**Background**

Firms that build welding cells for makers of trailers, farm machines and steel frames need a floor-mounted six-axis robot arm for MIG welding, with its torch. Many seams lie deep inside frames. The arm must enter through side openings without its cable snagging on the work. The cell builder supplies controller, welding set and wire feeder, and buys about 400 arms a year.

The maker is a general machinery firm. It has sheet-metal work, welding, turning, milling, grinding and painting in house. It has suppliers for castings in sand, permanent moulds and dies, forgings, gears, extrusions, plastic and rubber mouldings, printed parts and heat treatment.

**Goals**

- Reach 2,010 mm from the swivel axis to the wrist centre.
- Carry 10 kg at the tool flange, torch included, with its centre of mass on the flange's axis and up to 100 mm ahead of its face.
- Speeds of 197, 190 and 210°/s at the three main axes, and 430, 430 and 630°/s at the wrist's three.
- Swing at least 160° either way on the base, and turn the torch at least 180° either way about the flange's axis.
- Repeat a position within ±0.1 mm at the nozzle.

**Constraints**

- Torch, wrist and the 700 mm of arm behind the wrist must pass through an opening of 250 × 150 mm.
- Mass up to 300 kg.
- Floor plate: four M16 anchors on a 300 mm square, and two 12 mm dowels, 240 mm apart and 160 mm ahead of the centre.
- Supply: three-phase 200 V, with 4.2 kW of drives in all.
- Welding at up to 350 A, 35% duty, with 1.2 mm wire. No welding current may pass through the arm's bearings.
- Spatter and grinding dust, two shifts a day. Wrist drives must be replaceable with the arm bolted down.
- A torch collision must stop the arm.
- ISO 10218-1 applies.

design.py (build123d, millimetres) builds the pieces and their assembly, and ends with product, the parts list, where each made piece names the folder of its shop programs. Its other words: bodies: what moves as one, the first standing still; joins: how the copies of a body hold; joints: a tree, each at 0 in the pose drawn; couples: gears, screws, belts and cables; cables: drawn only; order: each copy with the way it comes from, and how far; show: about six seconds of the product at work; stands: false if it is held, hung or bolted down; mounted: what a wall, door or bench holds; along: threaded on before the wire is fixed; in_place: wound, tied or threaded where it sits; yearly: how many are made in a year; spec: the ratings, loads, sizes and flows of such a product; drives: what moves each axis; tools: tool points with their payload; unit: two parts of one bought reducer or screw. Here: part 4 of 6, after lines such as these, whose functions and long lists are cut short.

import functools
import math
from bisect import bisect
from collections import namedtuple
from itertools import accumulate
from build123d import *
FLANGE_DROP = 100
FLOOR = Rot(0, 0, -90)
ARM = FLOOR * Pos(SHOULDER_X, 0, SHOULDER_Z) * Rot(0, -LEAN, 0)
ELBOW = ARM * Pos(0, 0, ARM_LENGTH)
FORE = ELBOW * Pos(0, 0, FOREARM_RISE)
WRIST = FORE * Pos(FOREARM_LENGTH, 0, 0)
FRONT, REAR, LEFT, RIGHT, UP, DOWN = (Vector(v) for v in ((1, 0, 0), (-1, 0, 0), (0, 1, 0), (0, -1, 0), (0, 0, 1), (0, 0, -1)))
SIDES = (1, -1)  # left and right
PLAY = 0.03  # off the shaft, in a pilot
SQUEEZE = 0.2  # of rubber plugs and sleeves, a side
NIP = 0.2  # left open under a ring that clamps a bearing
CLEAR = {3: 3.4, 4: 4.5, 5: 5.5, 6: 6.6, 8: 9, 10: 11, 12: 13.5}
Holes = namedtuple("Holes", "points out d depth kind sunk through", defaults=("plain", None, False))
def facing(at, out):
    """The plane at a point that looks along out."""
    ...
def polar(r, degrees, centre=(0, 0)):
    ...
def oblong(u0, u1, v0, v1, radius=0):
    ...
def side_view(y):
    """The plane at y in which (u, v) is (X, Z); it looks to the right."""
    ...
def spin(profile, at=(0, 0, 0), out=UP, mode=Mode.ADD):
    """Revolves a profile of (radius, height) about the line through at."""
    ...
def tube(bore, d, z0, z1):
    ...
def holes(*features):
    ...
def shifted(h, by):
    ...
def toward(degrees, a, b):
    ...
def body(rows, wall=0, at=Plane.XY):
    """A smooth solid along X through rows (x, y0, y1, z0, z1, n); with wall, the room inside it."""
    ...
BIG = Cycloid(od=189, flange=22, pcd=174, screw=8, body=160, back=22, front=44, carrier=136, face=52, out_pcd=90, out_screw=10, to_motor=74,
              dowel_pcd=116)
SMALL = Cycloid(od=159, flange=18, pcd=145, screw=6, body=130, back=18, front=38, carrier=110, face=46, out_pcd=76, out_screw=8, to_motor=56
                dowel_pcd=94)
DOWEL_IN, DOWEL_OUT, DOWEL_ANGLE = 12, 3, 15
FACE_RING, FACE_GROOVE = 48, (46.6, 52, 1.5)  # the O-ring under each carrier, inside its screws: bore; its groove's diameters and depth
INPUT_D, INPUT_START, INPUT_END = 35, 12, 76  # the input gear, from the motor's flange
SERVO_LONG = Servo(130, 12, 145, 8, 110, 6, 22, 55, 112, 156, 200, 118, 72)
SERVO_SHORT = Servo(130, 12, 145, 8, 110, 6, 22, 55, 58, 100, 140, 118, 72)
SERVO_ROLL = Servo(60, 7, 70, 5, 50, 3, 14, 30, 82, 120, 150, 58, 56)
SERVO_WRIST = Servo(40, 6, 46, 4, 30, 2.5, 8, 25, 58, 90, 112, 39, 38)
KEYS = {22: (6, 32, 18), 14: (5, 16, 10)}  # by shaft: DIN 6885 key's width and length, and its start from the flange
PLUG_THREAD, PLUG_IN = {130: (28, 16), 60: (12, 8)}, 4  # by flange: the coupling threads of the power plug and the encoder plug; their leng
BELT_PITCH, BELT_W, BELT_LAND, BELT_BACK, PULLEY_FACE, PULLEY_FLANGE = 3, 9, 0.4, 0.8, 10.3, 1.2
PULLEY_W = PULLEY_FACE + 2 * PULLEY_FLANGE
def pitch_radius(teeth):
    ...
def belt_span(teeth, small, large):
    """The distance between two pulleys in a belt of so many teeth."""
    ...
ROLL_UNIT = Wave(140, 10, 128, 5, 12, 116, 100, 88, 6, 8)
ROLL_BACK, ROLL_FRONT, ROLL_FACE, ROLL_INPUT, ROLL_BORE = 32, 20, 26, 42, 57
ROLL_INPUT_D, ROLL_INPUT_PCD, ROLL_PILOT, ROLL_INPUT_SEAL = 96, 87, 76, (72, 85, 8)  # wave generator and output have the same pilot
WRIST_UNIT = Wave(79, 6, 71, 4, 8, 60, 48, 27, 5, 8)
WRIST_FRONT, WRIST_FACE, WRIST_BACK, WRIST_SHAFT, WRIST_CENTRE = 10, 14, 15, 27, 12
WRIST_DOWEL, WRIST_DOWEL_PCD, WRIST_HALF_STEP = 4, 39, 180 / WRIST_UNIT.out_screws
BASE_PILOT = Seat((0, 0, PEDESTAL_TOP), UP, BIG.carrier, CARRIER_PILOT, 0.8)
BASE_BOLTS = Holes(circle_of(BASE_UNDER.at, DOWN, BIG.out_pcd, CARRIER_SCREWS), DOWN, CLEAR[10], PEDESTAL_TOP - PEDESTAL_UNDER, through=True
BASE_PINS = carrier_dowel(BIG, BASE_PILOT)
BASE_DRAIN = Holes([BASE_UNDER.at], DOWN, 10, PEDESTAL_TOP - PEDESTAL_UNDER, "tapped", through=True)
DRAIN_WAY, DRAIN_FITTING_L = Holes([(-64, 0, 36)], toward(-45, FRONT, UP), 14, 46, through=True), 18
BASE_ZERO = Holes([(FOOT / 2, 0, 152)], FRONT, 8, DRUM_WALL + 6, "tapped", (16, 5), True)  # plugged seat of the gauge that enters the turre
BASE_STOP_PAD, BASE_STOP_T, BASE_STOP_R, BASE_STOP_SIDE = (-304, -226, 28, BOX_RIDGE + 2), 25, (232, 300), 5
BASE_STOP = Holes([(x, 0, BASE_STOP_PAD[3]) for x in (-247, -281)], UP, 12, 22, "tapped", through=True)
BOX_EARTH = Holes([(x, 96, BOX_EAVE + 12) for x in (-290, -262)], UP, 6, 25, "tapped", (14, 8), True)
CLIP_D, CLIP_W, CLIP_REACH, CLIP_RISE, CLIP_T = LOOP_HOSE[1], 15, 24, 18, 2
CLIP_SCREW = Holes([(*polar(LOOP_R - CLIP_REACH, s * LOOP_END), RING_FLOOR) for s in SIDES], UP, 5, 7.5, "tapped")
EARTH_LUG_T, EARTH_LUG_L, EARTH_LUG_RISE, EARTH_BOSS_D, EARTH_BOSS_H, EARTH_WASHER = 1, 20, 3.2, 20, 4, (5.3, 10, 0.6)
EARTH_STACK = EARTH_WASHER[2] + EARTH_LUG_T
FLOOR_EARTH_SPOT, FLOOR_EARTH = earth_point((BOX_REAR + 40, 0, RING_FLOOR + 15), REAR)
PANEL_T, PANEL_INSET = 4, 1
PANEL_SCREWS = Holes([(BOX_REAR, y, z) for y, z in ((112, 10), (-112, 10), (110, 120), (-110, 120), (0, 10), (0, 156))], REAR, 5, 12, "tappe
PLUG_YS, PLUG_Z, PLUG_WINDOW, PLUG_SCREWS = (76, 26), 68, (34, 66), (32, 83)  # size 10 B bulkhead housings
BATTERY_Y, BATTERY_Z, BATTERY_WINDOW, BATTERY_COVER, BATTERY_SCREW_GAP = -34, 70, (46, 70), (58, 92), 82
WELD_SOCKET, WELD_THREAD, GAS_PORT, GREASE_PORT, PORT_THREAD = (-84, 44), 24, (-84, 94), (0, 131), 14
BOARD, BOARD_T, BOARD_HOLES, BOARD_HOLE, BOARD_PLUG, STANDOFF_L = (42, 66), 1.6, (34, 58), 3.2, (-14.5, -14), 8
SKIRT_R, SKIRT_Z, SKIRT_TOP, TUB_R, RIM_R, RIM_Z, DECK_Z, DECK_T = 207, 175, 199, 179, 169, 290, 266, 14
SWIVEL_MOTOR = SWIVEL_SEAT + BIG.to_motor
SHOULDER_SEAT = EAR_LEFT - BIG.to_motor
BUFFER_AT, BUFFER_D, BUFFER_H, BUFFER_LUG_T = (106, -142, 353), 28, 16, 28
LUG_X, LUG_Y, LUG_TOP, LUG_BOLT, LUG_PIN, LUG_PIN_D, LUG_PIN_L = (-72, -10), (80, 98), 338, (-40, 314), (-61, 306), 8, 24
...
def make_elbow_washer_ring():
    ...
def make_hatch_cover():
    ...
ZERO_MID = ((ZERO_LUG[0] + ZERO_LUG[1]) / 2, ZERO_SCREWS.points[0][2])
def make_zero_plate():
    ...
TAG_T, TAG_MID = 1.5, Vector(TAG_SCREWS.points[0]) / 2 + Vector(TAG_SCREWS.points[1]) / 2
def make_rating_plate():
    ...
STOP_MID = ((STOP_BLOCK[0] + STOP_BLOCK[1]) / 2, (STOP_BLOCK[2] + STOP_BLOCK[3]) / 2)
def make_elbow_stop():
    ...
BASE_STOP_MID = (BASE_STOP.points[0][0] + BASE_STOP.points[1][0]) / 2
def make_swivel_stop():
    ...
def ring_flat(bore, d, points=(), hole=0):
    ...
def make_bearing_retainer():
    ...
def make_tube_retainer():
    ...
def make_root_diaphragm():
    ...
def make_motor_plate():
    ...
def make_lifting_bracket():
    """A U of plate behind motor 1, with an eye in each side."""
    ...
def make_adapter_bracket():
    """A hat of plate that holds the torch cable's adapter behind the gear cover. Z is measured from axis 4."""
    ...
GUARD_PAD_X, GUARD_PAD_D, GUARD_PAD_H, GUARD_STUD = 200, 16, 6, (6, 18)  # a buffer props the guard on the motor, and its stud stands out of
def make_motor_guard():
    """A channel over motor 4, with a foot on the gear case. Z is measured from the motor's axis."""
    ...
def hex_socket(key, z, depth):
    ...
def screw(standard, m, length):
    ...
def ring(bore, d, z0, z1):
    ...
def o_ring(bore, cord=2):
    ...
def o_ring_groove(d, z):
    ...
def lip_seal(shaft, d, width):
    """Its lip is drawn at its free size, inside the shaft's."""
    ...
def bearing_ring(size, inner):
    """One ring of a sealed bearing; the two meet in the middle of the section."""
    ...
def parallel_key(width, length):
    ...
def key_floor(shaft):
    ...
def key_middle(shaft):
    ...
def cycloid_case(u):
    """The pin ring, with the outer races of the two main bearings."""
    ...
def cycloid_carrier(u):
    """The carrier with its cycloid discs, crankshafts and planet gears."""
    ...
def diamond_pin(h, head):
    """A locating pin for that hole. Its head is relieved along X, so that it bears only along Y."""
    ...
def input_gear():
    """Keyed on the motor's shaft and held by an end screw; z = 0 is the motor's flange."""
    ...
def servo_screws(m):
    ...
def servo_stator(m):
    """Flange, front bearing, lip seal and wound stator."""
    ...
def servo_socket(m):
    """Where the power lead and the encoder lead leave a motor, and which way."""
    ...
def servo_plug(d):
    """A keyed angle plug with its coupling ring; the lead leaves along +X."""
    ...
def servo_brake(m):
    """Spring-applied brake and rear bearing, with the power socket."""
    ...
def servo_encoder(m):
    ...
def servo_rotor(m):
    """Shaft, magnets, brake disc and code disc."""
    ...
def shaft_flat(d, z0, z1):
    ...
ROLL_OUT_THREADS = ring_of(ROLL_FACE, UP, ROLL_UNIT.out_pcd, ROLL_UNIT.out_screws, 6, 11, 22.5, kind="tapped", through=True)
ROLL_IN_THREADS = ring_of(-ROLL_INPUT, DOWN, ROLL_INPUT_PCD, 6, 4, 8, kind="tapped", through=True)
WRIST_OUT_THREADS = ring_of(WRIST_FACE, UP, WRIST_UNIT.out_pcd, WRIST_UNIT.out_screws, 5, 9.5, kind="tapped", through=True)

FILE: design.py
def roll_unit():
    """Housing with the flexspline, output with the circular spline, and the hollow wave generator. It only drives: the forearm's bearing carries the output."""
    u, body, out, pilot = ROLL_UNIT, ROLL_UNIT.body / 2 - PLAY / 2, ROLL_UNIT.output / 2, ROLL_PILOT / 2
    hub, seal, floor = ROLL_INPUT_SEAL[0] / 2, ROLL_INPUT_SEAL[1] / 2, ROLL_INPUT_SEAL[2] - ROLL_BACK
    with BuildPart() as housing:
        spin([(seal, -ROLL_BACK), (body, -ROLL_BACK, -1), (body, 0), (u.od / 2, 0), (u.od / 2, u.flange, -0.5), (body, u.flange), (body, ROLL_FRONT, -0.5),
              (out + 1, ROLL_FRONT), (out + 1, -20), (hub + 1, -20), (hub + 1, floor), (seal, floor)])
        o_ring_groove(u.body, -ROLL_BACK / 2)
        holes(ring_of(u.flange, UP, u.pcd, u.screws, CLEAR[5], u.flange, 15, through=True))
    output = turned([(ROLL_BORE / 2 + 1, 12), (41, 12), (41, -19), (out, -19), (out, ROLL_FACE, -0.5), (pilot, ROLL_FACE, -0.3), (pilot, ROLL_FACE - 3),
                     (ROLL_BORE / 2 + 1, ROLL_FACE - 3)], ROLL_OUT_THREADS)
    wave = turned([(ROLL_BORE / 2, 2.5 - ROLL_INPUT), (pilot, 2.5 - ROLL_INPUT), (pilot, -ROLL_INPUT), (ROLL_INPUT_D / 2, -ROLL_INPUT),
                   (ROLL_INPUT_D / 2, 8 - ROLL_INPUT), (hub, 8 - ROLL_INPUT), (hub, -19), (40.5, -19), (40.5, 0), (34, 0), (34, 11), (ROLL_BORE / 2, 11)],
                  ROLL_IN_THREADS)
    return housing.part, output, wave


def wrist_unit():
    """A short strain wave unit of size 20 with an input shaft; its output looks up, and its gearing lies behind the flange."""
    u, body, out, shaft = WRIST_UNIT, WRIST_UNIT.body / 2 - PLAY / 2, WRIST_UNIT.output / 2 - PLAY / 2, SERVO_WRIST.shaft / 2 - 0.005
    floor, wave_r = 3 - WRIST_BACK, 25
    housing = turned([(shaft + 1.05, -WRIST_BACK), (31, -WRIST_BACK, -1), (31, -u.flange), (u.od / 2, -u.flange, -0.5), (u.od / 2, 0), (body, 0),
                      (body, WRIST_FRONT, -0.5), (out + 0.05, WRIST_FRONT), (out + 0.05, 7), (out + 2.5, 7), (out + 2.5, floor), (shaft + 1.05, floor)],
                     ring_of(0, UP, u.pcd, u.screws, CLEAR[4], u.flange, 22.5, through=True))
    output = turned([(0, -1), (wave_r + 0.4, -1), (wave_r + 0.4, floor + 0.1), (out + 2.4, floor + 0.1), (out + 2.4, 6.95), (out, 6.95), (out, WRIST_FACE, -0.3),
                     (WRIST_CENTRE / 2, WRIST_FACE), (WRIST_CENTRE / 2, WRIST_FACE - 3), (0, WRIST_FACE - 3)], WRIST_OUT_THREADS,
                    ring_of(WRIST_FACE, UP, WRIST_DOWEL_PCD, 1, WRIST_DOWEL + PLAY / 2, DOWEL_OUT + 0.5, WRIST_HALF_STEP))
    with BuildPart() as wave:
        spin([(0, -WRIST_SHAFT), (shaft, -WRIST_SHAFT, -0.5), (shaft, POCKET_Y - PULLEY_Y), (shaft + 1, POCKET_Y - PULLEY_Y), (shaft + 1, floor + 0.1),
              (wave_r, floor + 0.1), (wave_r, -4), (10, -4), (10, -1.1), (0, -1.1)])
        shaft_flat(SERVO_WRIST.shaft, -WRIST_SHAFT, POCKET_Y - PULLEY_Y - 0.5)
    return housing, output, wave.part


PULLEY_SET, PULLEY_SET_L = 3, 5
PULLEY_THREAD = radial(PULLEY_W / 2, 14, (0,), PULLEY_SET, 11, kind="tapped", through=True)[0]
MOTOR_PULLEY_END, MOTOR_PULLEY_KEYWAY, TUBE_PULLEY_WEB = 32, 2.3, 9  # axis 4: from the motor's flange; its depth; from the tube's bearing
TUBE_PULLEY_END = CASE_FLOOR - NIP - CASE_FRONT + MOTOR_PULLEY_END
TUBE_PULLEY_HOLES = ring_of(TUBE_PULLEY_WEB, UP, TUBE_PCD, 6, CLEAR[4], TUBE_PULLEY_WEB, 30, through=True)


def pulley(teeth, end, hub, inside, *features):
    """A flanged rim that ends at that height, between the corners of its hub and of its inside."""
    r, z = pitch_radius(teeth) - BELT_LAND, end - PULLEY_W
    with BuildPart() as wheel:
        spin([*hub, (r + 2, z), (r + 2, z + PULLEY_FLANGE), (r, z + PULLEY_FLANGE), (r, end - PULLEY_FLANGE), (r + 2, end - PULLEY_FLANGE), (r + 2, end), *inside])
        with BuildSketch(Plane.XY.offset(z + PULLEY_FLANGE)):
            with PolarLocations(r, teeth):
                SlotOverall(2.6, 2.1)
        extrude(amount=PULLEY_FACE, mode=Mode.SUBTRACT)
        holes(*features)
    return wheel.part


def wrist_pulley():
    r = SERVO_WRIST.shaft / 2
    return pulley(PULLEY_TEETH, PULLEY_W, [(r, 0)], [(r, PULLEY_W)], PULLEY_THREAD)


def roll_motor_pulley():
    m, end = SERVO_ROLL, MOTOR_PULLEY_END
    with BuildPart() as wheel:
        add(pulley(ROLL_TEETH[0], end, [(m.shaft / 2, 5, -0.5), (m.shaft, 5, -0.5), (m.shaft, end - PULLEY_W)], [(m.shaft / 2, end)]))
        keyway(m.shaft, KEYS[m.shaft][0], MOTOR_PULLEY_KEYWAY, 0, end)
    return wheel.part


def roll_pulley():
    """It sits on the drive tube's end and clamps the inner ring of its bearing."""
    r, floor, end = (TUBE_SEAT + PLAY) / 2, TUBE_END_Z - TUBE_REAR + NIP, TUBE_PULLEY_END
    return pulley(ROLL_TEETH[1], end, [(TUBE_BORE / 2, floor), (r, floor), (r, 0, -0.4), (r + 3, 0), (r + 3, end - PULLEY_W)],
                  [(r, end), (r, TUBE_PULLEY_WEB), (TUBE_BORE / 2, TUBE_PULLEY_WEB)], TUBE_PULLEY_HOLES)


def belt(teeth, small, large):
    """Round the small pulley at the origin and the large one on +X."""
    span, r, big = belt_span(teeth, small, large), pitch_radius(small), pitch_radius(large)
    lean = math.degrees(math.asin((big - r) / span))
    wrap, straight, length = big * math.radians(90 + lean), span * math.cos(math.radians(lean)), teeth * BELT_PITCH

    def on_loop(s, h):
        """So far along the pitch line from the large pulley's far side, and so high above it."""
        s = (s + length / 2) % length - length / 2
        past = abs(s) - wrap
        if past < 0:
            x, y = polar(big + h, math.degrees(abs(s) / big), (span, 0))
        elif past < straight:
            x, y = polar(past, 180 + lean, polar(big + h, 90 + lean, (span, 0)))
        else:
            x, y = polar(r + h, 90 + lean + math.degrees((past - straight) / r))
        return x, math.copysign(y, s)
    tooth = [(-0.95, 0), (-0.45, 1.1), (0.45, 1.1), (0.95, 0)]
    with BuildPart() as loop:
        with BuildSketch():
            with BuildLine():
                a = ThreePointArc(*[polar(big + BELT_BACK, t, (span, 0)) for t in (-90 - lean, 0, 90 + lean)])
                b = ThreePointArc(*[polar(r + BELT_BACK, t) for t in (90 + lean, 180, 270 - lean)])
                Line(a @ 1, b @ 0)
                Line(b @ 1, a @ 0)
            make_face()
            add(Face(Wire.make_polygon([on_loop(k * BELT_PITCH + u, -BELT_LAND - v) for k in range(teeth) for u, v in tooth])), mode=Mode.SUBTRACT)
        extrude(amount=BELT_W / 2, both=True)
    return loop.part


def shock_sensor():
    r = SENSOR_D / 2
    return turned([(16, MOUNT_WEB), (r - PLAY, MOUNT_WEB, -0.8), (r - PLAY, MOUNT_END + 2), (r - 3, MOUNT_END + 5), (r - 3, 150), (r, 156), (r, 170),
                   (r - 1.5, 171), (r - 1.5, 174), (r, 175), (r, 196, 2), (r - 4, 205, 2), (SENSOR_NOSE_R, 205), (SENSOR_NOSE_R, SENSOR_END),
                   (SENSOR_BORE / 2, SENSOR_END), (SENSOR_BORE / 2, HOLDER_TOP - 2), (20, HOLDER_TOP - 4), (20, BOOT_TOP), (16, BOOT_TOP - 6)],
                  *HOLDER_SET_SCREWS, *[Holes(h.points, -h.out, h.d + PLAY, h.depth + 1) for h in (SENSOR_DOWEL, HOLDER_DOWEL)])


def cable_fitting():
    """The torch cable's end: its rubber sheath, a hexagon, the thread and a plain nose."""
    (across, height), end, nose = FITTING_HEX, TUBE_TOP + FITTING_THREAD, TUBE_WAY / 2 - 0.1
    with BuildPart() as fitting:
        spin([(2.5, LOCK_Z + 4), (nose, LOCK_Z + 4, -0.5), (nose, end), (CABLE_THREAD[0] / 2, end), (CABLE_THREAD[0] / 2, TUBE_TOP - height),
              (FITTING_R, TUBE_TOP - height), (FITTING_R, 120), (FITTING_R - 1, FLANGE_DROP), (2.5, FLANGE_DROP)])
        with BuildSketch(Plane.XY.offset(TUBE_TOP)):
            RegularPolygon(across / 2, 6, major_radius=False)
            Circle(2.5, mode=Mode.SUBTRACT)
        extrude(amount=-height)
    return fitting.part


def fitting_boot():
    """It grips the cable's sheath and the insulating sleeve."""
    neck, skirt, wall, z = FITTING_R - SQUEEZE, HOLDER_BORE / 2 - GLUE_GAP - SQUEEZE, 2, TUBE_TOP - FITTING_HEX[1]
    return turned([(neck, BOOT_TOP), (neck + wall, BOOT_TOP, -1), (neck + wall, z - 5), (skirt + wall, z - 2), (skirt + wall, HOLDER_TOP), (skirt, HOLDER_TOP),
                   (skirt, z - 1), (neck, z - 4)])


def insulating_bush():
    d, t = BUSH_COLLAR
    return turned([(2.1, -BUSH_L), (BUSH_D / 2, -BUSH_L), (BUSH_D / 2, 0), (d / 2, 0), (d / 2, t), (2.1, t)])


def neck_layer(bore, d, top, short=0):
    with BuildPart() as layer:
        with BuildLine():
            FilletPolyline((0, 0, top), (0, 0, NECK_KNEE), (NECK_MOUTH * Pos(0, 0, -short)).position, radius=NECK_R)
        with BuildSketch(Plane.XY.offset(top)):
            Circle(d / 2)
            Circle(bore / 2, mode=Mode.SUBTRACT)
        sweep()
    return layer.part

def swan_neck():
    """A torch neck as sold: copper conductor, glass-silicone insulation, dead steel jacket, and the brazed-on taper with its keyway."""
    with BuildPart() as conductor:
        add(neck_layer(NECK_WAY, CONDUCTOR_D, CONDUCTOR_TOP))
        with Locations(NECK_MOUTH):
            Cylinder(NECK_THREAD[0] / 2, 2 * NECK_THREAD[1], mode=Mode.SUBTRACT)
    bore, cord, z = NECK_RING
    with BuildPart() as ferrule:
        spin([(NECK_WAY / 2, NECK_TOP), (*on_taper(NECK_TOP), -0.5), on_taper(TAPER_END + 1), (SOCKET_R - 0.05, TAPER_END + 1), (SOCKET_R - 0.05, TUBE_END + 1),
              (11.5, TUBE_END + 1), (11.5, NUT_SEAT), (CONDUCTOR_D / 2, NUT_SEAT), (CONDUCTOR_D / 2, CONDUCTOR_TOP), (NECK_WAY / 2, CONDUCTOR_TOP)])
        spin(tube(bore, 2 * SOCKET_R, z - 0.7 * cord, z + 0.7 * cord), mode=Mode.SUBTRACT)
        half = (KEY_PIN.d + PLAY) / 2
        extrude(Plane.XY.offset(NECK_TOP) * oblong(6.3, SOCKET_R, -half, half), KEY_PIN.points[0][2] + 3 - NECK_TOP, mode=Mode.SUBTRACT)
    return conductor.part, neck_layer(CONDUCTOR_D, INSULATION_D, NUT_SEAT), neck_layer(INSULATION_D, NECK_D, JACKET_TOP, JACKET_SHORT + 0.3), ferrule.part


def gas_nozzle():
    """A gas nozzle as sold: the copper shell, crimped on a ceramic bush that also shrouds the neck's live end, and the brass thread inside."""
    r, inner, outer, start, end, cone = NOZZLE_D / 2, COLLAR_R + 0.25, 8.9, JACKET_SHORT, THREAD_END + 1, NOZZLE_L - 14
    shell = turned([(outer, start), (r, start), (r, cone), (8.7, NOZZLE_L), (7.25, NOZZLE_L), (8, cone), (8, end), (outer, end)])
    bush = turned([(inner, -start), (r, -start, -1), (r, start), (outer, start), (outer, end), (inner, end)])
    return shell, bush, ring(NOZZLE_THREAD, 2 * inner, SEAT_RELIEF[1], THREAD_END)


def contact_tip():
    with BuildPart() as tip:
        spin([(0.7, DIFFUSER_L - 7), (TIP_THREAD[0] / 2, DIFFUSER_L - 7), (TIP_THREAD[0] / 2, DIFFUSER_L), (4, DIFFUSER_L), (4, NOZZLE_L - 9),
              (2.2, NOZZLE_L - 3), (0.7, NOZZLE_L - 3)])
        spanner_flats(7, DIFFUSER_L + 2, DIFFUSER_L + 9)
    return tip.part


def buffer(d, height, m, stud):
    return turned([(0, -stud), (m / 2, -stud), (m / 2, 0), (d / 2, 0), (d / 2, height, 2), (0, height)])


def screw_plug():
    with BuildPart() as plug:
        spin([(0, -8), (5, -8), (5, 0), (7, 0), (7, 3), (0, 3)])
        hex_socket(5, 3, 4)
    return plug.part


def blanking_plug(d, grip):
    return turned([(0, 1.2), (d / 2 + 1, 1.2), (d / 2 + 1, 0), (d / 2 + SQUEEZE, 0), (d / 2 + SQUEEZE, -grip, -0.6), (d / 2 - 1.5, -grip), (d / 2 - 1.5, -0.5),
                   (0, -0.5)])


def grommet(d, wall, squeeze=0):
    """Snaps into a hole."""
    r, bore = d / 2, d / 2 - 2 - squeeze
    return turned([(bore, -wall - 3), (r - 0.5, -wall - 3), (r + 0.7, -wall), (r, -wall), (r, 0), (r + 1.5, 0), (r + 1.5, 2), (bore, 2, 1.5)])


def guide_hose():
    (x, _, z), start = CABLE_MOUTH.at, ROOT_X - 6
    with BuildPart() as hose:
        with BuildLine():
            FilletPolyline((start, 0, 0), (HOSE_RISE[0], 0, 0), (HOSE_RISE[1], 0, z), (x + 10, 0, z), radius=HOSE_BEND_R)
        with BuildSketch(Plane.YZ.offset(start)):
            add(ring_flat(*GUIDE_HOSE))
        sweep()
    return hose.part


def loop_clip():
    """A rubber-lined P-clip round a loop's hose; its screw is at the origin."""
    with BuildPart() as clip:
        spin(tube(CLIP_D, CLIP_D + 6, -CLIP_W / 2, CLIP_W / 2), (CLIP_REACH, 0, CLIP_RISE), LEFT)
        extrude(oblong(-5, CLIP_REACH + 3, -CLIP_W / 2, CLIP_W / 2, 3), CLIP_T)
        holes(Holes([(0, 0, CLIP_T)], UP, CLEAR[5], CLIP_T, through=True))
    return clip.part


def clamp_thread():
    return Holes([(0, 0, 0)], DOWN, 6, 14, "tapped")


def post_clamp(reach, stud=0):
    """A rubber-lined two-part clamp for the conduit, on a post with a thread or a stud; the conduit runs along Y."""
    with BuildPart() as clamp:
        spin(tube(0, CLAMP_POST_D, 0, reach - TRUNK_D / 2 - 1))
        spin(tube(TRUNK_D, TRUNK_D + 5, -10, 10), (0, 0, reach), LEFT)
        if stud:
            spin(tube(0, stud, -1.5 * stud, 0))
        else:
            holes(clamp_thread())
    return clamp.part


def edge_trim(z):
    """A U of rubber round the edge of one of the arm's slots."""
    def through_wall(more, beyond):
        with BuildPart(mode=Mode.PRIVATE) as patch:
            extrude(side_view(-142) * arm_port(z, more), 80)
            add(body(ARM_ROWS, -beyond, ALONG_ARM), mode=Mode.INTERSECT)
            add(body(ARM_ROWS, ARM_WALL + beyond, ALONG_ARM), mode=Mode.SUBTRACT)
        return patch.part
    with BuildPart() as wall:
        add(through_wall(TRIM_LIP + 2, 0))
        extrude(side_view(-130) * arm_port(z), 100, mode=Mode.SUBTRACT)
    with BuildPart() as trim:
        add(through_wall(TRIM_LIP, TRIM_T))
        add(wall.part, mode=Mode.SUBTRACT)
        extrude(side_view(-130) * arm_port(z, -TRIM_T), 100, mode=Mode.SUBTRACT)
    return trim.part


def drain_fitting():
    return turned([(3, -8), (5, -8), (5, 0), (8, 0), (8, DRAIN_FITTING_L, -1), (3, DRAIN_FITTING_L)])


def earth_lug():
    with BuildPart() as lug:
        extrude(oblong(-EARTH_LUG_L / 2 - 2, 6, -6, 6, 5), EARTH_LUG_T)
        spin(tube(3.6, 6, EARTH_LUG_L / 2 - 2, EARTH_LUG_L), (0, 0, EARTH_LUG_RISE), REAR)
        holes(Holes([(0, 0, EARTH_LUG_T)], UP, 5.3, EARTH_LUG_T, through=True))
    return lug.part


def toothed_washer():
    bore, d, t = EARTH_WASHER
    with BuildPart() as washer:
        with BuildSketch():
            add(ring_flat(bore, d))
            with PolarLocations(d / 2, 12):
                Rectangle(2.4, 0.6, mode=Mode.SUBTRACT)
        extrude(amount=t)
    return washer.part


def harness_sleeve():
    """A rubber sleeve, squeezed between the spout's mouth and the conduit."""
    r, depth, bore = SPOUT_SEAT[0] / 2 + 3 * SQUEEZE, SPOUT_SEAT[1], TRUNK_D / 2
    return turned([(bore, -depth), (r, -depth, -1), (r, 0), (r + 1, 0), (r + 1, 2), (bore + 1, 8), (bore, 8)])


def heavy_connector():
    """Bulkhead housing with its insert and locking lever."""
    w, h = PLUG_WINDOW
    with BuildPart() as plug:
        extrude(oblong(-21.5, 21.5, -46.5, 46.5, 4), 4)
        extrude(oblong(-w / 2 - 4, w / 2 + 4, -h / 2 - 3, h / 2 + 3, 5), 28)
        extrude(Plane.XY.offset(28) * oblong(-w / 2, w / 2, -h / 2, h / 2, 3), -12, mode=Mode.SUBTRACT)
        extrude(oblong(1 - w / 2, w / 2 - 1, 2 - h / 2, h / 2 - 2, 3), -18)
        with BuildSketch(Plane.XY.offset(16)):
            with GridLocations(8, 8, 3, 7):
                Circle(1.2)
        extrude(amount=8)
        extrude(Plane.XY.offset(18) * oblong(-23.5, 23.5, -6, 6, 2), 6)
        holes(Holes(grid((0, 0), PLUG_SCREWS, 4), UP, CLEAR[4], 4, through=True))
    return plug.part


BULKHEAD_L, LOCK_NUT_T, ADAPTER_D, ADAPTER_L = 18, 5, 34, 42


def bulkhead(thread, d, outside, bore):
    """A round panel fitting; its thread passes through the panel."""
    return turned([(bore / 2, outside), (d / 2 - 2, outside), (d / 2, outside - 3), (d / 2, 0), (thread / 2, 0), (thread / 2, -BULKHEAD_L),
                   (bore / 2, -BULKHEAD_L)])


def lock_nut(thread, across):
    with BuildPart() as nut:
        with BuildSketch():
            RegularPolygon(across / 2, 6, major_radius=False)
            Circle(thread / 2, mode=Mode.SUBTRACT)
        extrude(amount=-LOCK_NUT_T)
    return nut.part


def standoff():
    return turned([(1.5, 0), (2.1, 0), (2.1, STANDOFF_L), (1.5, STANDOFF_L)])


def plug_frame():
    """Six keyed plugs in a frame: one for each of motors 3 to 6 with its brake, one for their encoders, and one for shock sensor and feeder."""
    w, h, top = FRAME
    with BuildPart() as frame:
        extrude(oblong(-FRAME_GAP / 2 - 5, FRAME_GAP / 2 + 5, -7, 7, 3), 3)
        extrude(oblong(-w / 2, w / 2, -h / 2, h / 2, 2), top / 2)
        with BuildSketch():
            with GridLocations(w / 3, h / 2, 3, 2):
                RectangleRounded(w / 3 - 3, h / 2 - 3, 2)
        extrude(amount=top)
        holes(ring_of(3, UP, FRAME_GAP, 2, CLEAR[4], 3, through=True))
    return frame.part


def wrist_plug():
    """The power plug and the encoder plug of a wrist motor in their holder."""
    w, h, top = WRIST_PLUG
    with BuildPart() as plug:
        extrude(oblong(-w / 2, WRIST_PLUG_EAR + 4, -h / 2, h / 2, 2), 3)
        with BuildSketch():
            with GridLocations(0, h / 2, 1, 2):
                RectangleRounded(w, h / 2 - 1, 2)
        extrude(amount=top)
        holes(Holes([(WRIST_PLUG_EAR, y, 3) for y in (6, -6)], UP, CLEAR[3], 3, through=True))
    return plug.part


# ================================================================ where things stand
def on(frame, at, out, x=None):
    """A place on a link: its z looks along out, and its x along x if that is given."""
    return frame * (Plane(Vector(at), x_dir=x, z_dir=out) if x else facing(at, out)).location


def in_holes(frame, h, lift=0):
    return [on(frame, p, h.out) for p in shifted(h, lift)]


def sunk_in(frame, h):
    return in_holes(frame, h, -h.sunk[1])


BACK_PANEL = FLOOR * PANEL.location
BATTERY_COVER_AT = BACK_PANEL * Pos(BATTERY_Y, BATTERY_Z, PANEL_T)
BOARD_AT = BATTERY_COVER_AT * Pos(0, 0, BATTERY_COVER_T - STANDOFF_L) * Rot(0, 180, 0)
REDUCER_1, MOTOR_1 = on(FLOOR, SWIVEL_BORE.at, DOWN), on(FLOOR, (0, 0, SWIVEL_MOTOR), DOWN, toward(MOTOR_1_TURN, FRONT, LEFT))
REDUCER_2, MOTOR_2 = on(FLOOR, EAR_BORE.at, RIGHT), on(FLOOR, EAR_FACES[1].at, RIGHT, REAR)
CARRIER_2 = on(ARM, (0, SHOULDER_SEAT, 0), RIGHT)
REDUCER_3, MOTOR_3 = on(ELBOW, ELBOW_BORE.at, RIGHT), on(ELBOW, ELBOW_PAD.at, RIGHT, UP)
REDUCER_4, MOTOR_4 = on(ELBOW, ROLL_SEAT_BORE.at, FRONT), on(ELBOW, MOTOR_4_PAD.at, REAR, DOWN)
TO_MOTOR_4 = toward(-MOTOR_DIP, LEFT, UP)
ROTOR_4 = on(ELBOW, MOTOR_4_PAD.at, REAR, TO_MOTOR_4) * Rot(0, 0, 180 / ROLL_TEETH[0])
WAVE_4 = on(ELBOW, ROLL_SEAT_BORE.at, FRONT, TO_MOTOR_4)
TUBE_AT = on(FORE, (TUBE_FRONT, 0, 0), REAR, TO_MOTOR_4)
TUBE_PULLEY_AT = TUBE_AT * Pos(0, 0, TUBE_REAR)
ROLL_BELT_AT = on(ELBOW, MOTOR_4_PAD.at, REAR, -TO_MOTOR_4) * Pos(0, 0, MOTOR_PULLEY_END - PULLEY_W / 2)
ROLL_FLANGE_AT = on(FORE, (ROLL_OUT, 0, 0), FRONT)
NOSE_RING_AT, RETAINER_AT = ROLL_FLANGE_AT * Pos(0, 0, ROLL_BEARING[2]), on(FORE, (ROLL_OUT, 0, 0), REAR)
LID_AT = on(ELBOW, JUNCTION_FACE.at, RIGHT)
ADAPTER_AT = on(FORE, (ADAPTER_X, 0, 0), REAR)
FEEDER_SOCKET_AT = FORE * Pos(FEEDER_SOCKET.points[0])
GUARD_PAD_AT = on(ELBOW, (GUARD_PAD_X, GUARD_SIDE, MOTOR_4_Z), RIGHT)
FRAME_AT = on(ELBOW, (FRAME_X, FRAME_Y, JUNCTION[1]), RIGHT, UP)
HATCH_AT = on(ARM, (0, HATCH_Y, HATCH_Z), RIGHT)
LOOP_CLIPS = [on(FLOOR, (x, y, z), UP, Vector(x, y)) for x, y, z in CLIP_SCREW.points]
LOOP_CLAMPS = [on(FLOOR, (x, y, z - DECK_T), DOWN, Vector(x, y)) for x, y, z in LOOP_CLAMP_HOLES.points]
CHEEK_PLUG_AT = on(WRIST, CHEEK_RING_SEAT.at, LEFT)
WASHER_RING_AT = [on(ARM, h.points[0], RIGHT) for h in HUB_DRAINS]
WRIST_PLUG_PLACE = {s: on(FORE, (WRIST_PLUG_AT[0], s * POCKET_FLOOR, WRIST_PLUG_AT[1]), LEFT * s) for s in SIDES}
BELT_WAY = {s: toward(BELT_SLOPE[s], FRONT, UP) for s in SIDES}
WRIST_MOTOR_AT = {s: Vector(WRIST_MOTOR_X[s], s * POCKET_Y, WRIST_MOTOR_Z) for s in SIDES}
WRIST_MOTOR = {s: on(FORE, WRIST_MOTOR_AT[s], LEFT * s, UP) for s in SIDES}
WRIST_ROTOR = {s: on(FORE, WRIST_MOTOR_AT[s], LEFT * s, BELT_WAY[s]) for s in SIDES}
MOTOR_PLATE = {s: on(FORE, WRIST_MOTOR_AT[s], LEFT * s, REAR * s) for s in SIDES}
MOTOR_PULLEY = {s: WRIST_ROTOR[s] * Pos(0, 0, PULLEY_Y - POCKET_Y) for s in SIDES}
PIVOT = {s: on(WRIST, (0, s * POCKET_Y, 0), RIGHT * s) for s in SIDES}
PIVOT_WAVE = {s: on(WRIST, (0, s * POCKET_Y, 0), RIGHT * s, BELT_WAY[s]) for s in SIDES}
PIVOT_PULLEY = {s: on(WRIST, (0, s * PULLEY_Y, 0), LEFT * s, BELT_WAY[s]) for s in SIDES}
BELT_AT = {s: MOTOR_PULLEY[s] * Pos(0, 0, PULLEY_W / 2) for s in SIDES}
MITRE_WAY = toward(180 / MITRE_TEETH, FRONT, UP)
MITRE_AT = on(WRIST, (0, 0, 0), RIGHT, MITRE_WAY)
DRIVE_HUB_AT = on(WRIST, (0, WRIST_FACE - POCKET_Y, 0), LEFT, MITRE_WAY)
BEARING_CAP_AT = on(WRIST, CHEEK_ROOM.at, RIGHT)
TORCH = on(WRIST, (0, 0, 0), DOWN)
TORCH_RINGS = [TORCH * Pos(0, 0, z) * Rot(0, 0, -60) for z in (SENSOR_END, HOLDER_BODY[1])]
MOUTH = TORCH * NECK_MOUTH
EARTH_FACES = [on(FLOOR, FLOOR_EARTH_SPOT.at, REAR), *in_holes(ELBOW, DRUM_EARTH), on(FLOOR, DECK_EARTH_SPOT.at, RIGHT, toward(40, FRONT, UP)),
               *in_holes(FORE, FORE_EARTH), on(ARM, ARM_EARTH_SPOT.at, RIGHT, toward(45, UP, FRONT))]
EARTH_LUGS = [place * Pos(0, 0, EARTH_WASHER[2]) for place in EARTH_FACES]


def clocking(link, h, pilot):
    """The place of a diamond pin, with its relieved sides toward the pilot's centre and away from it."""
    return on(link, h.points[0], h.out, Vector(pilot.at) - shifted(h, pilot.depth)[0])


def plug_on(link, motor_at, m, which, outlet):
    """The place of a motor's power plug (0) or encoder plug (1), whose lead leaves that way on the link."""
    socket = Plane(link.inverse() * motor_at * facing(*servo_socket(m)[which]).location)
    return on(link, socket.origin, socket.z_dir, (Vector(outlet) - socket.z_dir * socket.z_dir.dot(Vector(outlet))).normalized())


MAIN_MOTORS = [(FLOOR, MOTOR_1, SERVO_SHORT), (FLOOR, MOTOR_2, SERVO_LONG), (ELBOW, MOTOR_3, SERVO_SHORT)]
POWER_PLUGS = [plug_on(*m, 0, outlet) for m, outlet in zip(MAIN_MOTORS, ((0.3, 1, -0.3), DOWN, (1, -0.6, 0)))]
ENCODER_PLUGS = [plug_on(*m, 1, outlet) for m, outlet in zip(MAIN_MOTORS, (REAR, DOWN, UP))]
ROLL_PLUGS = [plug_on(ELBOW, MOTOR_4, SERVO_ROLL, which, outlet) for which, outlet in enumerate((REAR, (-1, 0.5, 0)))]
PULLEYS = {"Bend motor pulley": MOTOR_PULLEY[1], "Bend pulley": PIVOT_PULLEY[1], "Twist motor pulley": MOTOR_PULLEY[-1], "Twist pulley": PIVOT_PULLEY[-1]}

# Each set of screws: its body, its standard and size, and its places.
# Those of the reducers are of class 12.9; at 43 kN the shoulder's twelve hold 3500 N m, at 27 kN the elbow's 1850 N m, and at 10.5 kN the wrist's eight 170 N m.
# All go in with thread-locker, and the grease screws with sealant; covers and lids lie on liquid gasket. None of these is drawn
Screws = namedtuple("Screws", "body m length places standard", defaults=("ISO4762",))
SCREWS = {
    "Swivel carrier screw": Screws("base", 10, 40, in_holes(FLOOR, BASE_BOLTS)),
    "Zero hole screw": Screws("base", 8, 12, sunk_in(FLOOR, BASE_ZERO)),
    "Swivel stop screw": Screws("base", 12, 40, in_holes(FLOOR, BASE_STOP, BASE_STOP_T)),
    "Earth screw": Screws("base", 6, 12, sunk_in(FLOOR, BOX_EARTH)),
    "Earth lug screw": Screws("base", 5, 10, in_holes(FLOOR, FLOOR_EARTH, EARTH_STACK)),
    "Clip screw": Screws("base", 5, 8, in_holes(FLOOR, CLIP_SCREW, CLIP_T)),
    "Panel screw": Screws("base", 5, 12, in_holes(FLOOR, PANEL_SCREWS, PANEL_T)),
    "Connector screw": Screws("base", 4, 8, in_holes(BACK_PANEL, PLUG_THREADS, 4)),
    "Battery cover screw": Screws("base", 3, 6, in_holes(BACK_PANEL, BATTERY_THREADS, BATTERY_COVER_T)),
    "Board screw": Screws("base", 3, 6, [BOARD_AT * Pos(x, y, BOARD_T) for x, y, _ in BOARD_STUDS.points]),
    "Swivel case screw": Screws("turret", 8, 35, in_holes(FLOOR, SWIVEL_SCREWS, BIG.flange)),
    "Swivel motor screw": Screws("turret", 8, 25, in_holes(FLOOR, SWIVEL_MOTOR_SCREWS, SERVO_SHORT.flange)),
    "Swivel gear screw": Screws("swivel rotor", 6, 25, [MOTOR_1 * Pos(0, 0, INPUT_END - 7)]),
    "Shoulder case screw": Screws("turret", 8, 35, in_holes(FLOOR, EAR_SCREWS, BIG.flange)),
    "Shoulder motor screw": Screws("turret", 8, 25, in_holes(FLOOR, EAR_MOTOR_SCREWS, SERVO_LONG.flange)),
    "Shoulder gear screw": Screws("shoulder rotor", 6, 25, [MOTOR_2 * Pos(0, 0, INPUT_END - 7)]),
    "Deck earth screw": Screws("turret", 5, 10, in_holes(FLOOR, DECK_EARTH, EARTH_STACK)),
    "Loop clamp screw": Screws("turret", 5, 12, [place * Pos(0, 0, CLIP_T) for place in LOOP_CLAMPS]),
    "Turret grease screw": Screws("turret", 8, 8, in_holes(FLOOR, SWIVEL_GREASE[0], -1) + in_holes(FLOOR, EAR_GREASE[0], -1), "ISO4026"),
    "Bracket screw": Screws("turret", 12, 25, [p for h in LUG_SCREWS for p in in_holes(FLOOR, h, BRACKET_T)]),
    "Shoulder carrier screw": Screws("lower arm", 10, 45, in_holes(ARM, HUB_BOLTS[0], WASHER_RING_T)),
    "Elbow carrier screw": Screws("lower arm", 8, 40, in_holes(ARM, HUB_BOLTS[1], WASHER_RING_T)),
    "Cap screw": Screws("lower arm", 4, 10, [p for h in (*CAP_SCREWS, HATCH_SCREWS) for p in in_holes(ARM, h, CAP_T)]),
    "Zero plate screw": Screws("lower arm", 4, 10, in_holes(ARM, ZERO_SCREWS, CAP_T), "ISO10642"),
    "Rating plate screw": Screws("lower arm", 4, 6, in_holes(ARM, TAG_SCREWS, TAG_T)),
    "Arm plug screw": Screws("lower arm", 8, 8, in_holes(ARM, ARM_VENT, -1), "ISO4026"),
    "Trunk clamp screw": Screws("lower arm", 6, 12, [HATCH_AT * Pos(0, 0, CAP_T)]),
    "Arm earth screw": Screws("lower arm", 5, 10, in_holes(ARM, ARM_EARTH, EARTH_STACK)),
    "Elbow stop screw": Screws("lower arm", 8, 20, in_holes(ARM, STOP_SCREWS, STOP_T)),
    "Elbow grease screw": Screws("elbow housing", 8, 8, in_holes(ELBOW, ELBOW_GREASE[0], -1) + in_holes(ELBOW, ROLL_GREASE, -1), "ISO4026"),
    "Spout screw": Screws("elbow housing", 5, 5, in_holes(ELBOW, SPOUT_SCREWS)),
    "Elbow case screw": Screws("elbow housing", 6, 30, in_holes(ELBOW, ELBOW_SCREWS, SMALL.flange)),
    "Elbow motor screw": Screws("elbow housing", 8, 25, in_holes(ELBOW, ELBOW_MOTOR_SCREWS, SERVO_SHORT.flange)),
    "Elbow gear screw": Screws("elbow rotor", 6, 25, [MOTOR_3 * Pos(0, 0, INPUT_END - 7)]),
    "Roll unit screw": Screws("elbow housing", 5, 20, in_holes(ELBOW, ROLL_SCREWS, ROLL_UNIT.flange)),
    "Nose ring screw": Screws("elbow housing", 4, 16, sunk_in(NOSE_RING_AT, NOSE_RING_HOLES)),
    "Tube retainer screw": Screws("elbow housing", 4, 12, in_holes(ELBOW, TUBE_RETAINER_SCREWS, NIP + TUBE_RETAINER_T)),
    "Roll motor screw": Screws("elbow housing", 5, 20, in_holes(ELBOW, ROLL_MOTOR_SCREWS, MOTOR_WASHER[3])),
    "Pulley end screw": Screws("roll rotor", 5, 16, [ROTOR_4 * Pos(0, 0, MOTOR_PULLEY_END + 2)]),
    "Drive tube screw": Screws("roll input", 4, 12, [TUBE_AT * Pos(p.X, p.Y, TUBE_FLANGE_T) for p in TUBE_FRONT_HOLES.points]),
    "Roll pulley screw": Screws("roll input", 4, 14, in_holes(TUBE_PULLEY_AT, TUBE_PULLEY_HOLES)),
    "Gear cover screw": Screws("elbow housing", 4, 14, sunk_in(ELBOW, GEAR_COVER_HOLES)),

    "Adapter screw": Screws("elbow housing", 4, 8, in_holes(ELBOW, ADAPTER_SCREWS, ADAPTER_T)),
    "Guard screw": Screws("elbow housing", 4, 10, [on(ELBOW, (CASE_FRONT + GUARD_T, y, z), FRONT) for _, y, z in GUARD_SCREWS.points]),
    "Lid screw": Screws("elbow housing", 4, 10, sunk_in(LID_AT, LID_HOLES)),
    "Plug frame screw": Screws("elbow housing", 4, 12, in_holes(ELBOW, FRAME_SCREWS, 3)),
    "Drum earth screw": Screws("elbow housing", 5, 10, in_holes(ELBOW, DRUM_EARTH, EARTH_STACK)),
    "Roll flange screw": Screws("forearm", 6, 20, sunk_in(ROLL_FLANGE_AT, ROLL_FLANGE_HOLES)),
    "Roll grease screw": Screws("forearm", 6, 6, in_holes(ROLL_FLANGE_AT, ROLL_OUTLET[0], -1), "ISO4026"),
    "Retainer screw": Screws("forearm", 4, 12, in_holes(RETAINER_AT, RETAINER_HOLES), "ISO10642"),
    "Wrist plug screw": Screws("forearm", 3, 8, [p for s in SIDES for p in in_holes(FORE, WRIST_PLUG_SCREWS[s], 3)]),
    "Forearm screw": Screws("forearm", 6, 20, [on(FORE, p, FRONT) for p in shifted(ROOT_SCREWS, -ROOT_T)]),
    "Forearm earth screw": Screws("forearm", 5, 10, in_holes(FORE, FORE_EARTH, EARTH_STACK)),
    "Forearm plug screw": Screws("forearm", 6, 6, in_holes(FORE, FORE_VENT, -2.5), "ISO4026"),
    "Bend unit screw": Screws("forearm", 4, 14, in_holes(FORE, PIVOT_SCREWS[1], WRIST_UNIT.flange)),
    "Twist unit screw": Screws("forearm", 4, 14, in_holes(FORE, PIVOT_SCREWS[-1], WRIST_UNIT.flange)),
    "Bend motor screw": Screws("forearm", 4, 8, in_holes(WRIST_MOTOR[1], servo_screws(SERVO_WRIST), PLATE_T)),
    "Twist motor screw": Screws("forearm", 4, 8, in_holes(WRIST_MOTOR[-1], servo_screws(SERVO_WRIST), PLATE_T)),
    "Motor plate screw": Screws("forearm", 4, 12, [p for s in SIDES for p in in_holes(FORE, PLATE_SCREWS[s], PLATE_T)]),
    "Forearm cover screw": Screws("forearm", 4, 16, [p for s in SIDES for p in sunk_in(FORE, fore_cover_holes(s))]),
    "Wrist screw": Screws("wrist", 5, 20, [on(WRIST, p, RIGHT) for p in shifted(CHEEK_BOLTS, CHEEK_IN - CHEEK_WASHER_T - WRIST_HALF)]),
    "Bearing cap screw": Screws("wrist", 3, 10, in_holes(BEARING_CAP_AT, BEARING_CAP_HOLES), "ISO10642"),
    "Clamp ring screw": Screws("wrist", 4, 14, sunk_in(WRIST, CLAMP_HOLES)),
    "Wrist grease screw": Screws("wrist", 6, 6, [p for h, _ in WRIST_GREASE for p in in_holes(WRIST, h, -1)], "ISO4026"),
    "Drive hub screw": Screws("mitre gear", 5, 14, sunk_in(DRIVE_HUB_AT, DRIVE_HUB_HOLES)),
    "Tool flange screw": Screws("flange", 4, 20, sunk_in(TORCH, FLANGE_HOLES)),
    "Torch mount screw": Screws("flange", 4, 20, in_holes(TORCH, MOUNT_HOLES, BUSH_COLLAR[1] - MOUNT_HOLES.sunk[1])),
    "Fitting lock screw": Screws("flange", 4, 8, in_holes(TORCH, FITTING_LOCK, TUBE_WAY / 2 - 0.1 + 8 - TUBE_D / 2), "ISO4026"),
    "Sensor set screw": Screws("flange", 5, 6, [p for h in MOUNT_SET_SCREWS for p in in_holes(TORCH, h, -PLAY)], "ISO4026"),
    "Holder set screw": Screws("flange", 5, 8, [p for h in HOLDER_SET_SCREWS for p in in_holes(TORCH, h, HOLDER_GROOVE[0] + 8 - SENSOR_NOSE_R)], "ISO4026"),
    "Ring set screw": Screws("flange", 5, 5, [p for ring_at in TORCH_RINGS for p in in_holes(ring_at, RING_SET_SCREW[0], -PLAY)], "ISO4026"),
    "Sleeve set screw": Screws("flange", 5, 12, in_holes(TORCH, SLEEVE_SET_SCREW, SLEEVE_FLAT + 12 - HOLDER_FLAT), "ISO4026"),
    "Block screw": Screws("flange", 5, 20, sunk_in(TORCH, BLOCK_HOLES)),
    **{f"{name} set screw": Screws(moving, PULLEY_SET, PULLEY_SET_L, in_holes(place, PULLEY_THREAD, -5.5), "ISO4026") for (name, place), moving in zip(PULLEYS.items(),
            ("bend rotor", "bend input", "twist rotor", "twist input"))},
}


def screws(name):
    s = SCREWS[name]
    return [place * screw(s.standard, s.m, s.length) for place in s.places]


def keyed(rotor, shaft):
    return rotor * Pos(key_floor(shaft), 0, key_middle(shaft))


if __name__ == "__main__":
    short = [part(SERVO_SHORT) for part in (servo_stator, servo_brake, servo_encoder, servo_rotor)]
    long = [part(SERVO_LONG) for part in (servo_stator, servo_brake, servo_encoder, servo_rotor)]
    small = [part(SERVO_ROLL) for part in (servo_stator, servo_brake, servo_encoder, servo_rotor)]
    tiny = [part(SERVO_WRIST) for part in (servo_stator, servo_brake, servo_encoder, servo_rotor)]
    big_case, big_carrier, gear, key = cycloid_case(BIG), cycloid_carrier(BIG), input_gear(), parallel_key(*KEYS[22][:2])
    roll, pivot, wheel = roll_unit(), wrist_unit(), wrist_pulley()
    case_ring, motor_ring, drain, connector, stud = o_ring(BIG.body - 3), o_ring(SERVO_LONG.spigot - 3), screw_plug(), heavy_connector(), standoff()
    core_plug, face_ring, motor_plate, torch_ring = blanking_plug(CORE_PLUG_D, 7), o_ring(FACE_RING), make_motor_plate(), make_torch_ring()
    panel_nut, port_nut, port, lug = lock_nut(WELD_THREAD, 30), lock_nut(PORT_THREAD, 19), bulkhead(PORT_THREAD, 20, 16, 6), earth_lug()
    carrier_pin, bracket_pin, bumper = diamond_pin(BASE_PINS, DOWEL_OUT), ring(0, LUG_PIN_D, 0, LUG_PIN_L), buffer(BUFFER_D, BUFFER_H, 8, 12)
    power_plug, encoder_plug = (servo_plug(d) for d in PLUG_THREAD[SERVO_LONG.square])
    clip, deck_grommet, earth_washer, bush = loop_clip(), grommet(HARNESS_D, DECK_T), toothed_washer(), insulating_bush()
    washer, holder, pin, neck, nozzle = ring(*MOTOR_WASHER), wrist_plug(), ring(0, KEY_PIN.d, 0, TORCH_DOWEL_L), swan_neck(), gas_nozzle()
    assembly = Compound(children=[
        FLOOR * make_base(),  # Base-1
        FLOOR * Pos(BASE_STOP_MID, 0, BASE_STOP_PAD[3]) * make_swivel_stop(),  # Swivel stop-1
        BACK_PANEL * make_connector_panel(),  # Connector panel-1
        *[BACK_PANEL * Pos(u, PLUG_Z, PANEL_T) * connector for u in PLUG_YS],  # Heavy-duty connector
        BACK_PANEL * Pos(*WELD_SOCKET, PANEL_T) * bulkhead(WELD_THREAD, 34, 26, 9),  # Welding terminal-1
        BACK_PANEL * Pos(*GAS_PORT, PANEL_T) * port,  # Gas port-1
        BACK_PANEL * Pos(*GREASE_PORT, PANEL_T) * port,  # Grease port-1
        *[place * panel_nut for place in (BACK_PANEL * Pos(*WELD_SOCKET, 0), ADAPTER_AT * Pos(0, 0, -ADAPTER_T))],  # Panel nut
        *[place * port_nut for place in (BACK_PANEL * Pos(*GAS_PORT, 0), BACK_PANEL * Pos(*GREASE_PORT, 0), FEEDER_SOCKET_AT * Pos(0, 0, -ADAPTER_T))],  # Port nut
        BATTERY_COVER_AT * make_battery_cover(),  # Battery cover-1
        *[on(BATTERY_COVER_AT, p, DOWN) * stud for p in BOARD_STUDS.points],  # Standoff
        BOARD_AT * make_battery_board(),  # Battery board-1
        in_holes(FLOOR, BASE_DRAIN)[0] * drain_fitting(),  # Drain fitting-1
        *[p * drain for h in HUB_DRAINS for p in in_holes(ARM, h)],  # Grease plug
        *[clocking(*at) * carrier_pin for at in ((FLOOR, BASE_PINS, BASE_PILOT), (ARM, HUB_PINS[0], HUB_PILOTS[0]))],  # Carrier dowel
        clocking(ARM, HUB_PINS[1], HUB_PILOTS[1]) * diamond_pin(HUB_PINS[1], DOWEL_OUT),  # Elbow dowel-1
        *[on(link, s.at, s.out) * Pos(0, 0, 1 - s.depth - FACE_GROOVE[2]) * face_ring for link, s in ((FLOOR, BASE_PILOT), (ARM, HUB_PILOTS[0]), (ARM, HUB_PILOTS[1]))],  # Carrier O-ring
        *[place * clip for place in LOOP_CLIPS],  # Loop clip
        *[place * lug for place in EARTH_LUGS],  # Earth lug
        *[place * earth_washer for place in EARTH_FACES],  # Toothed washer
        FLOOR * make_turret(),  # Turret-1
        REDUCER_1 * big_case,  # Swivel reducer case-1
        REDUCER_1 * big_carrier,  # Swivel reducer carrier-1
        MOTOR_1 * gear,  # Swivel input gear-1
        MOTOR_1 * short[0],  # Swivel motor stator-1
        MOTOR_1 * short[1],  # Swivel motor brake-1
        MOTOR_1 * short[2],  # Swivel motor encoder-1
        MOTOR_1 * short[3],  # Swivel motor rotor-1
        REDUCER_2 * big_case,  # Shoulder reducer case-1
        CARRIER_2 * big_carrier,  # Shoulder reducer carrier-1
        MOTOR_2 * gear,  # Shoulder input gear-1
        MOTOR_2 * long[0],  # Shoulder motor stator-1
        MOTOR_2 * long[1],  # Shoulder motor brake-1
        MOTOR_2 * long[2],  # Shoulder motor encoder-1
        MOTOR_2 * long[3],  # Shoulder motor rotor-1
        *[keyed(m, 22) * key for m in (MOTOR_1, MOTOR_2, MOTOR_3)],  # Motor key
        *[m * Pos(0, 0, SERVO_LONG.spigot_h / 2) * motor_ring for m in (MOTOR_1, MOTOR_2, MOTOR_3)],  # Motor O-ring
        *[r * Pos(0, 0, -BIG.back / 2) * case_ring for r in (REDUCER_1, REDUCER_2)],  # Reducer O-ring
        *[place * power_plug for place in POWER_PLUGS],  # Power plug
        *[place * encoder_plug for place in ENCODER_PLUGS],  # Encoder plug
        *[p * bumper for h in BUFFER_HOLES for p in in_holes(FLOOR, h)],  # Shoulder buffer
        *[place * clip for place in LOOP_CLAMPS],  # Loop clamp
        in_holes(FLOOR, DECK_CLAMP_HOLE)[0] * post_clamp(DECK_CLAMP_RISE, DECK_CLAMP_HOLE.d),  # Deck clamp-1
        *[FLOOR * Pos(hole.at) * Pos(0, 0, DECK_T) * deck_grommet for hole in HARNESS_HOLES],  # Deck grommet
        FLOOR * make_lifting_bracket(),  # Lifting bracket-1
        *[p * bracket_pin for h in LUG_PINS for p in in_holes(FLOOR, h, -h.depth)],  # Bracket dowel
        ARM * make_lower_arm(),  # Lower arm-1
        on(ARM, CAP_FACES[0].at, RIGHT) * make_shoulder_cap(),  # Shoulder cap-1
        on(ARM, CAP_FACES[1].at, RIGHT) * make_elbow_cap(),  # Elbow cap-1
        WASHER_RING_AT[0] * make_shoulder_washer_ring(),  # Shoulder washer ring-1
        WASHER_RING_AT[1] * make_elbow_washer_ring(),  # Elbow washer ring-1
        HATCH_AT * make_hatch_cover(),  # Hatch cover-1
        on(HATCH_AT, (0, 0, 0), DOWN) * post_clamp(TRUNK_Y - HATCH_Y),  # Trunk clamp-1
        ARM * edge_trim(ARM_PORTS[0]),  # Lower edge trim-1
        ARM * edge_trim(ARM_PORTS[1]),  # Upper edge trim-1
        on(ARM, (ZERO_MID[0], ZERO_Y, ZERO_MID[1]), LEFT, REAR) * make_zero_plate(),  # Zero plate-1
        on(ARM, TAG_MID, LEFT) * make_rating_plate(),  # Rating plate-1
        *[on(link, s.at, LEFT) * core_plug for link, s in ((ARM, CORE_SPOTS[0]), (ARM, CORE_SPOTS[1]), (ELBOW, BEAM_SPOT))],  # Core plug
        on(ARM, (STOP_MID[0], STOP_Y + STOP_T, STOP_MID[1]), RIGHT) * make_elbow_stop(),  # Elbow stop-1
        ELBOW * make_elbow_housing(),  # Elbow housing-1
        REDUCER_3 * cycloid_case(SMALL),  # Elbow reducer case-1
        REDUCER_3 * cycloid_carrier(SMALL),  # Elbow reducer carrier-1
        REDUCER_3 * Pos(0, 0, -SMALL.back / 2) * o_ring(SMALL.body - 3),  # Elbow O-ring-1
        MOTOR_3 * gear,  # Elbow input gear-1
        MOTOR_3 * short[0],  # Elbow motor stator-1
        MOTOR_3 * short[1],  # Elbow motor brake-1
        MOTOR_3 * short[2],  # Elbow motor encoder-1
        MOTOR_3 * short[3],  # Elbow motor rotor-1
        on(ELBOW, SPOUT_AT, SPOUT_WAY) * harness_sleeve(),  # Harness sleeve-1
        on(ELBOW, LEAD_HOLE.at, LEFT) * grommet(LEAD_PORT_D, BEAM_WALL),  # Lead grommet-1
        on(ELBOW, HOSE_HOLE.points[0], LEFT) * grommet(HOSE_PORT_D, BEAM_WALL),  # Hose grommet-1
        on(ELBOW, WRIST_HOLE.at, REAR) * grommet(WRIST_PORT_D, BEAM_WALL),  # Drum grommet-1
        LID_AT * make_junction_lid(),  # Junction lid-1
        FRAME_AT * plug_frame(),  # Plug frame-1
        MOTOR_4 * small[0],  # Roll motor stator-1
        MOTOR_4 * small[1],  # Roll motor brake-1
        MOTOR_4 * small[2],  # Roll motor encoder-1
        ROTOR_4 * small[3],  # Roll motor rotor-1
        keyed(ROTOR_4, 14) * parallel_key(*KEYS[14][:2]),  # Pulley key-1
        ROTOR_4 * roll_motor_pulley(),  # Roll motor pulley-1
        ROTOR_4 * Pos(0, 0, MOTOR_PULLEY_END) * ring(5.5, 18, 0, 2),  # Pulley washer-1
        *[p * washer for p in in_holes(ELBOW, ROLL_MOTOR_SCREWS)],  # Motor washer
        ROLL_PLUGS[0] * servo_plug(PLUG_THREAD[SERVO_ROLL.square][0]),  # Roll plug-1
        ROLL_PLUGS[1] * servo_plug(PLUG_THREAD[SERVO_ROLL.square][1]),  # Roll encoder plug-1
        ELBOW * Pos(0, 0, MOTOR_4_Z) * make_motor_guard(),  # Motor guard-1
        GUARD_PAD_AT * buffer(GUARD_PAD_D, GUARD_PAD_H, *GUARD_STUD),  # Guard pad-1
        GUARD_PAD_AT * Pos(0, 0, -GUARD_T) * lock_nut(GUARD_STUD[0], 10),  # Guard nut-1
        TUBE_PULLEY_AT * roll_pulley(),  # Roll pulley-1
        ROLL_BELT_AT * belt(ROLL_BELT_TEETH, *ROLL_TEETH),  # Roll belt-1
        TUBE_AT * make_drive_tube(),  # Drive tube-1
        TUBE_AT * Pos(0, 0, TUBE_SHOULDER) * bearing_ring(TUBE_BEARING, True),  # Tube bearing inner ring-1
        TUBE_AT * Pos(0, 0, TUBE_SHOULDER) * bearing_ring(TUBE_BEARING, False),  # Tube bearing outer ring-1
        on(ELBOW, TUBE_BEARING_SEAT.at + REAR * NIP, REAR) * make_tube_retainer(),  # Tube retainer-1
        on(TUBE_AT, (0, 0, TUBE_SEAL_FLOOR), DOWN) * lip_seal(*PIPE_SEAL),  # Tube seal-1
        REDUCER_4 * roll[0],  # Roll reducer housing-1
        REDUCER_4 * Pos(0, 0, -ROLL_BACK) * lip_seal(*ROLL_INPUT_SEAL),  # Roll input seal-1
        REDUCER_4 * Pos(0, 0, -ROLL_BACK / 2) * o_ring(ROLL_UNIT.body - 3),  # Roll O-ring-1
        REDUCER_4 * roll[1],  # Roll reducer output-1
        WAVE_4 * roll[2],  # Roll wave generator-1
        ELBOW * make_gear_cover(),  # Gear cover-1
        on(FORE, (GEAR_COVER_FACE, 0, 0), FRONT) * lip_seal(*PIPE_SEAL),  # Pipe seal-1
        on(FORE, (PIPE_END, 0, 0), FRONT) * make_guide_pipe(),  # Guide pipe-1

        FORE * make_adapter_bracket(),  # Adapter bracket-1
        ADAPTER_AT * bulkhead(WELD_THREAD, ADAPTER_D, ADAPTER_L, 6),  # Torch adapter-1
        FEEDER_SOCKET_AT * port,  # Feeder socket-1
        ROLL_FLANGE_AT * make_roll_flange(),  # Roll flange-1
        ROLL_FLANGE_AT * bearing_ring(ROLL_BEARING, True),  # Roll bearing inner ring-1
        ROLL_FLANGE_AT * bearing_ring(ROLL_BEARING, False),  # Roll bearing outer ring-1
        RETAINER_AT * make_bearing_retainer(),  # Bearing retainer-1
        NOSE_RING_AT * make_nose_ring(),  # Nose ring-1
        on(NOSE_RING_AT, (0, 0, NOSE_SEAL_FLOOR), DOWN) * lip_seal(*NOSE_SEAL),  # Nose seal-1
        FORE * make_forearm(),  # Forearm-1
        on(FORE, (ROOT_X + ROOT_SEAT.depth - DIAPHRAGM_T, 0, 0), FRONT) * make_root_diaphragm(),  # Root diaphragm-1
        FORE * guide_hose(),  # Guide hose-1
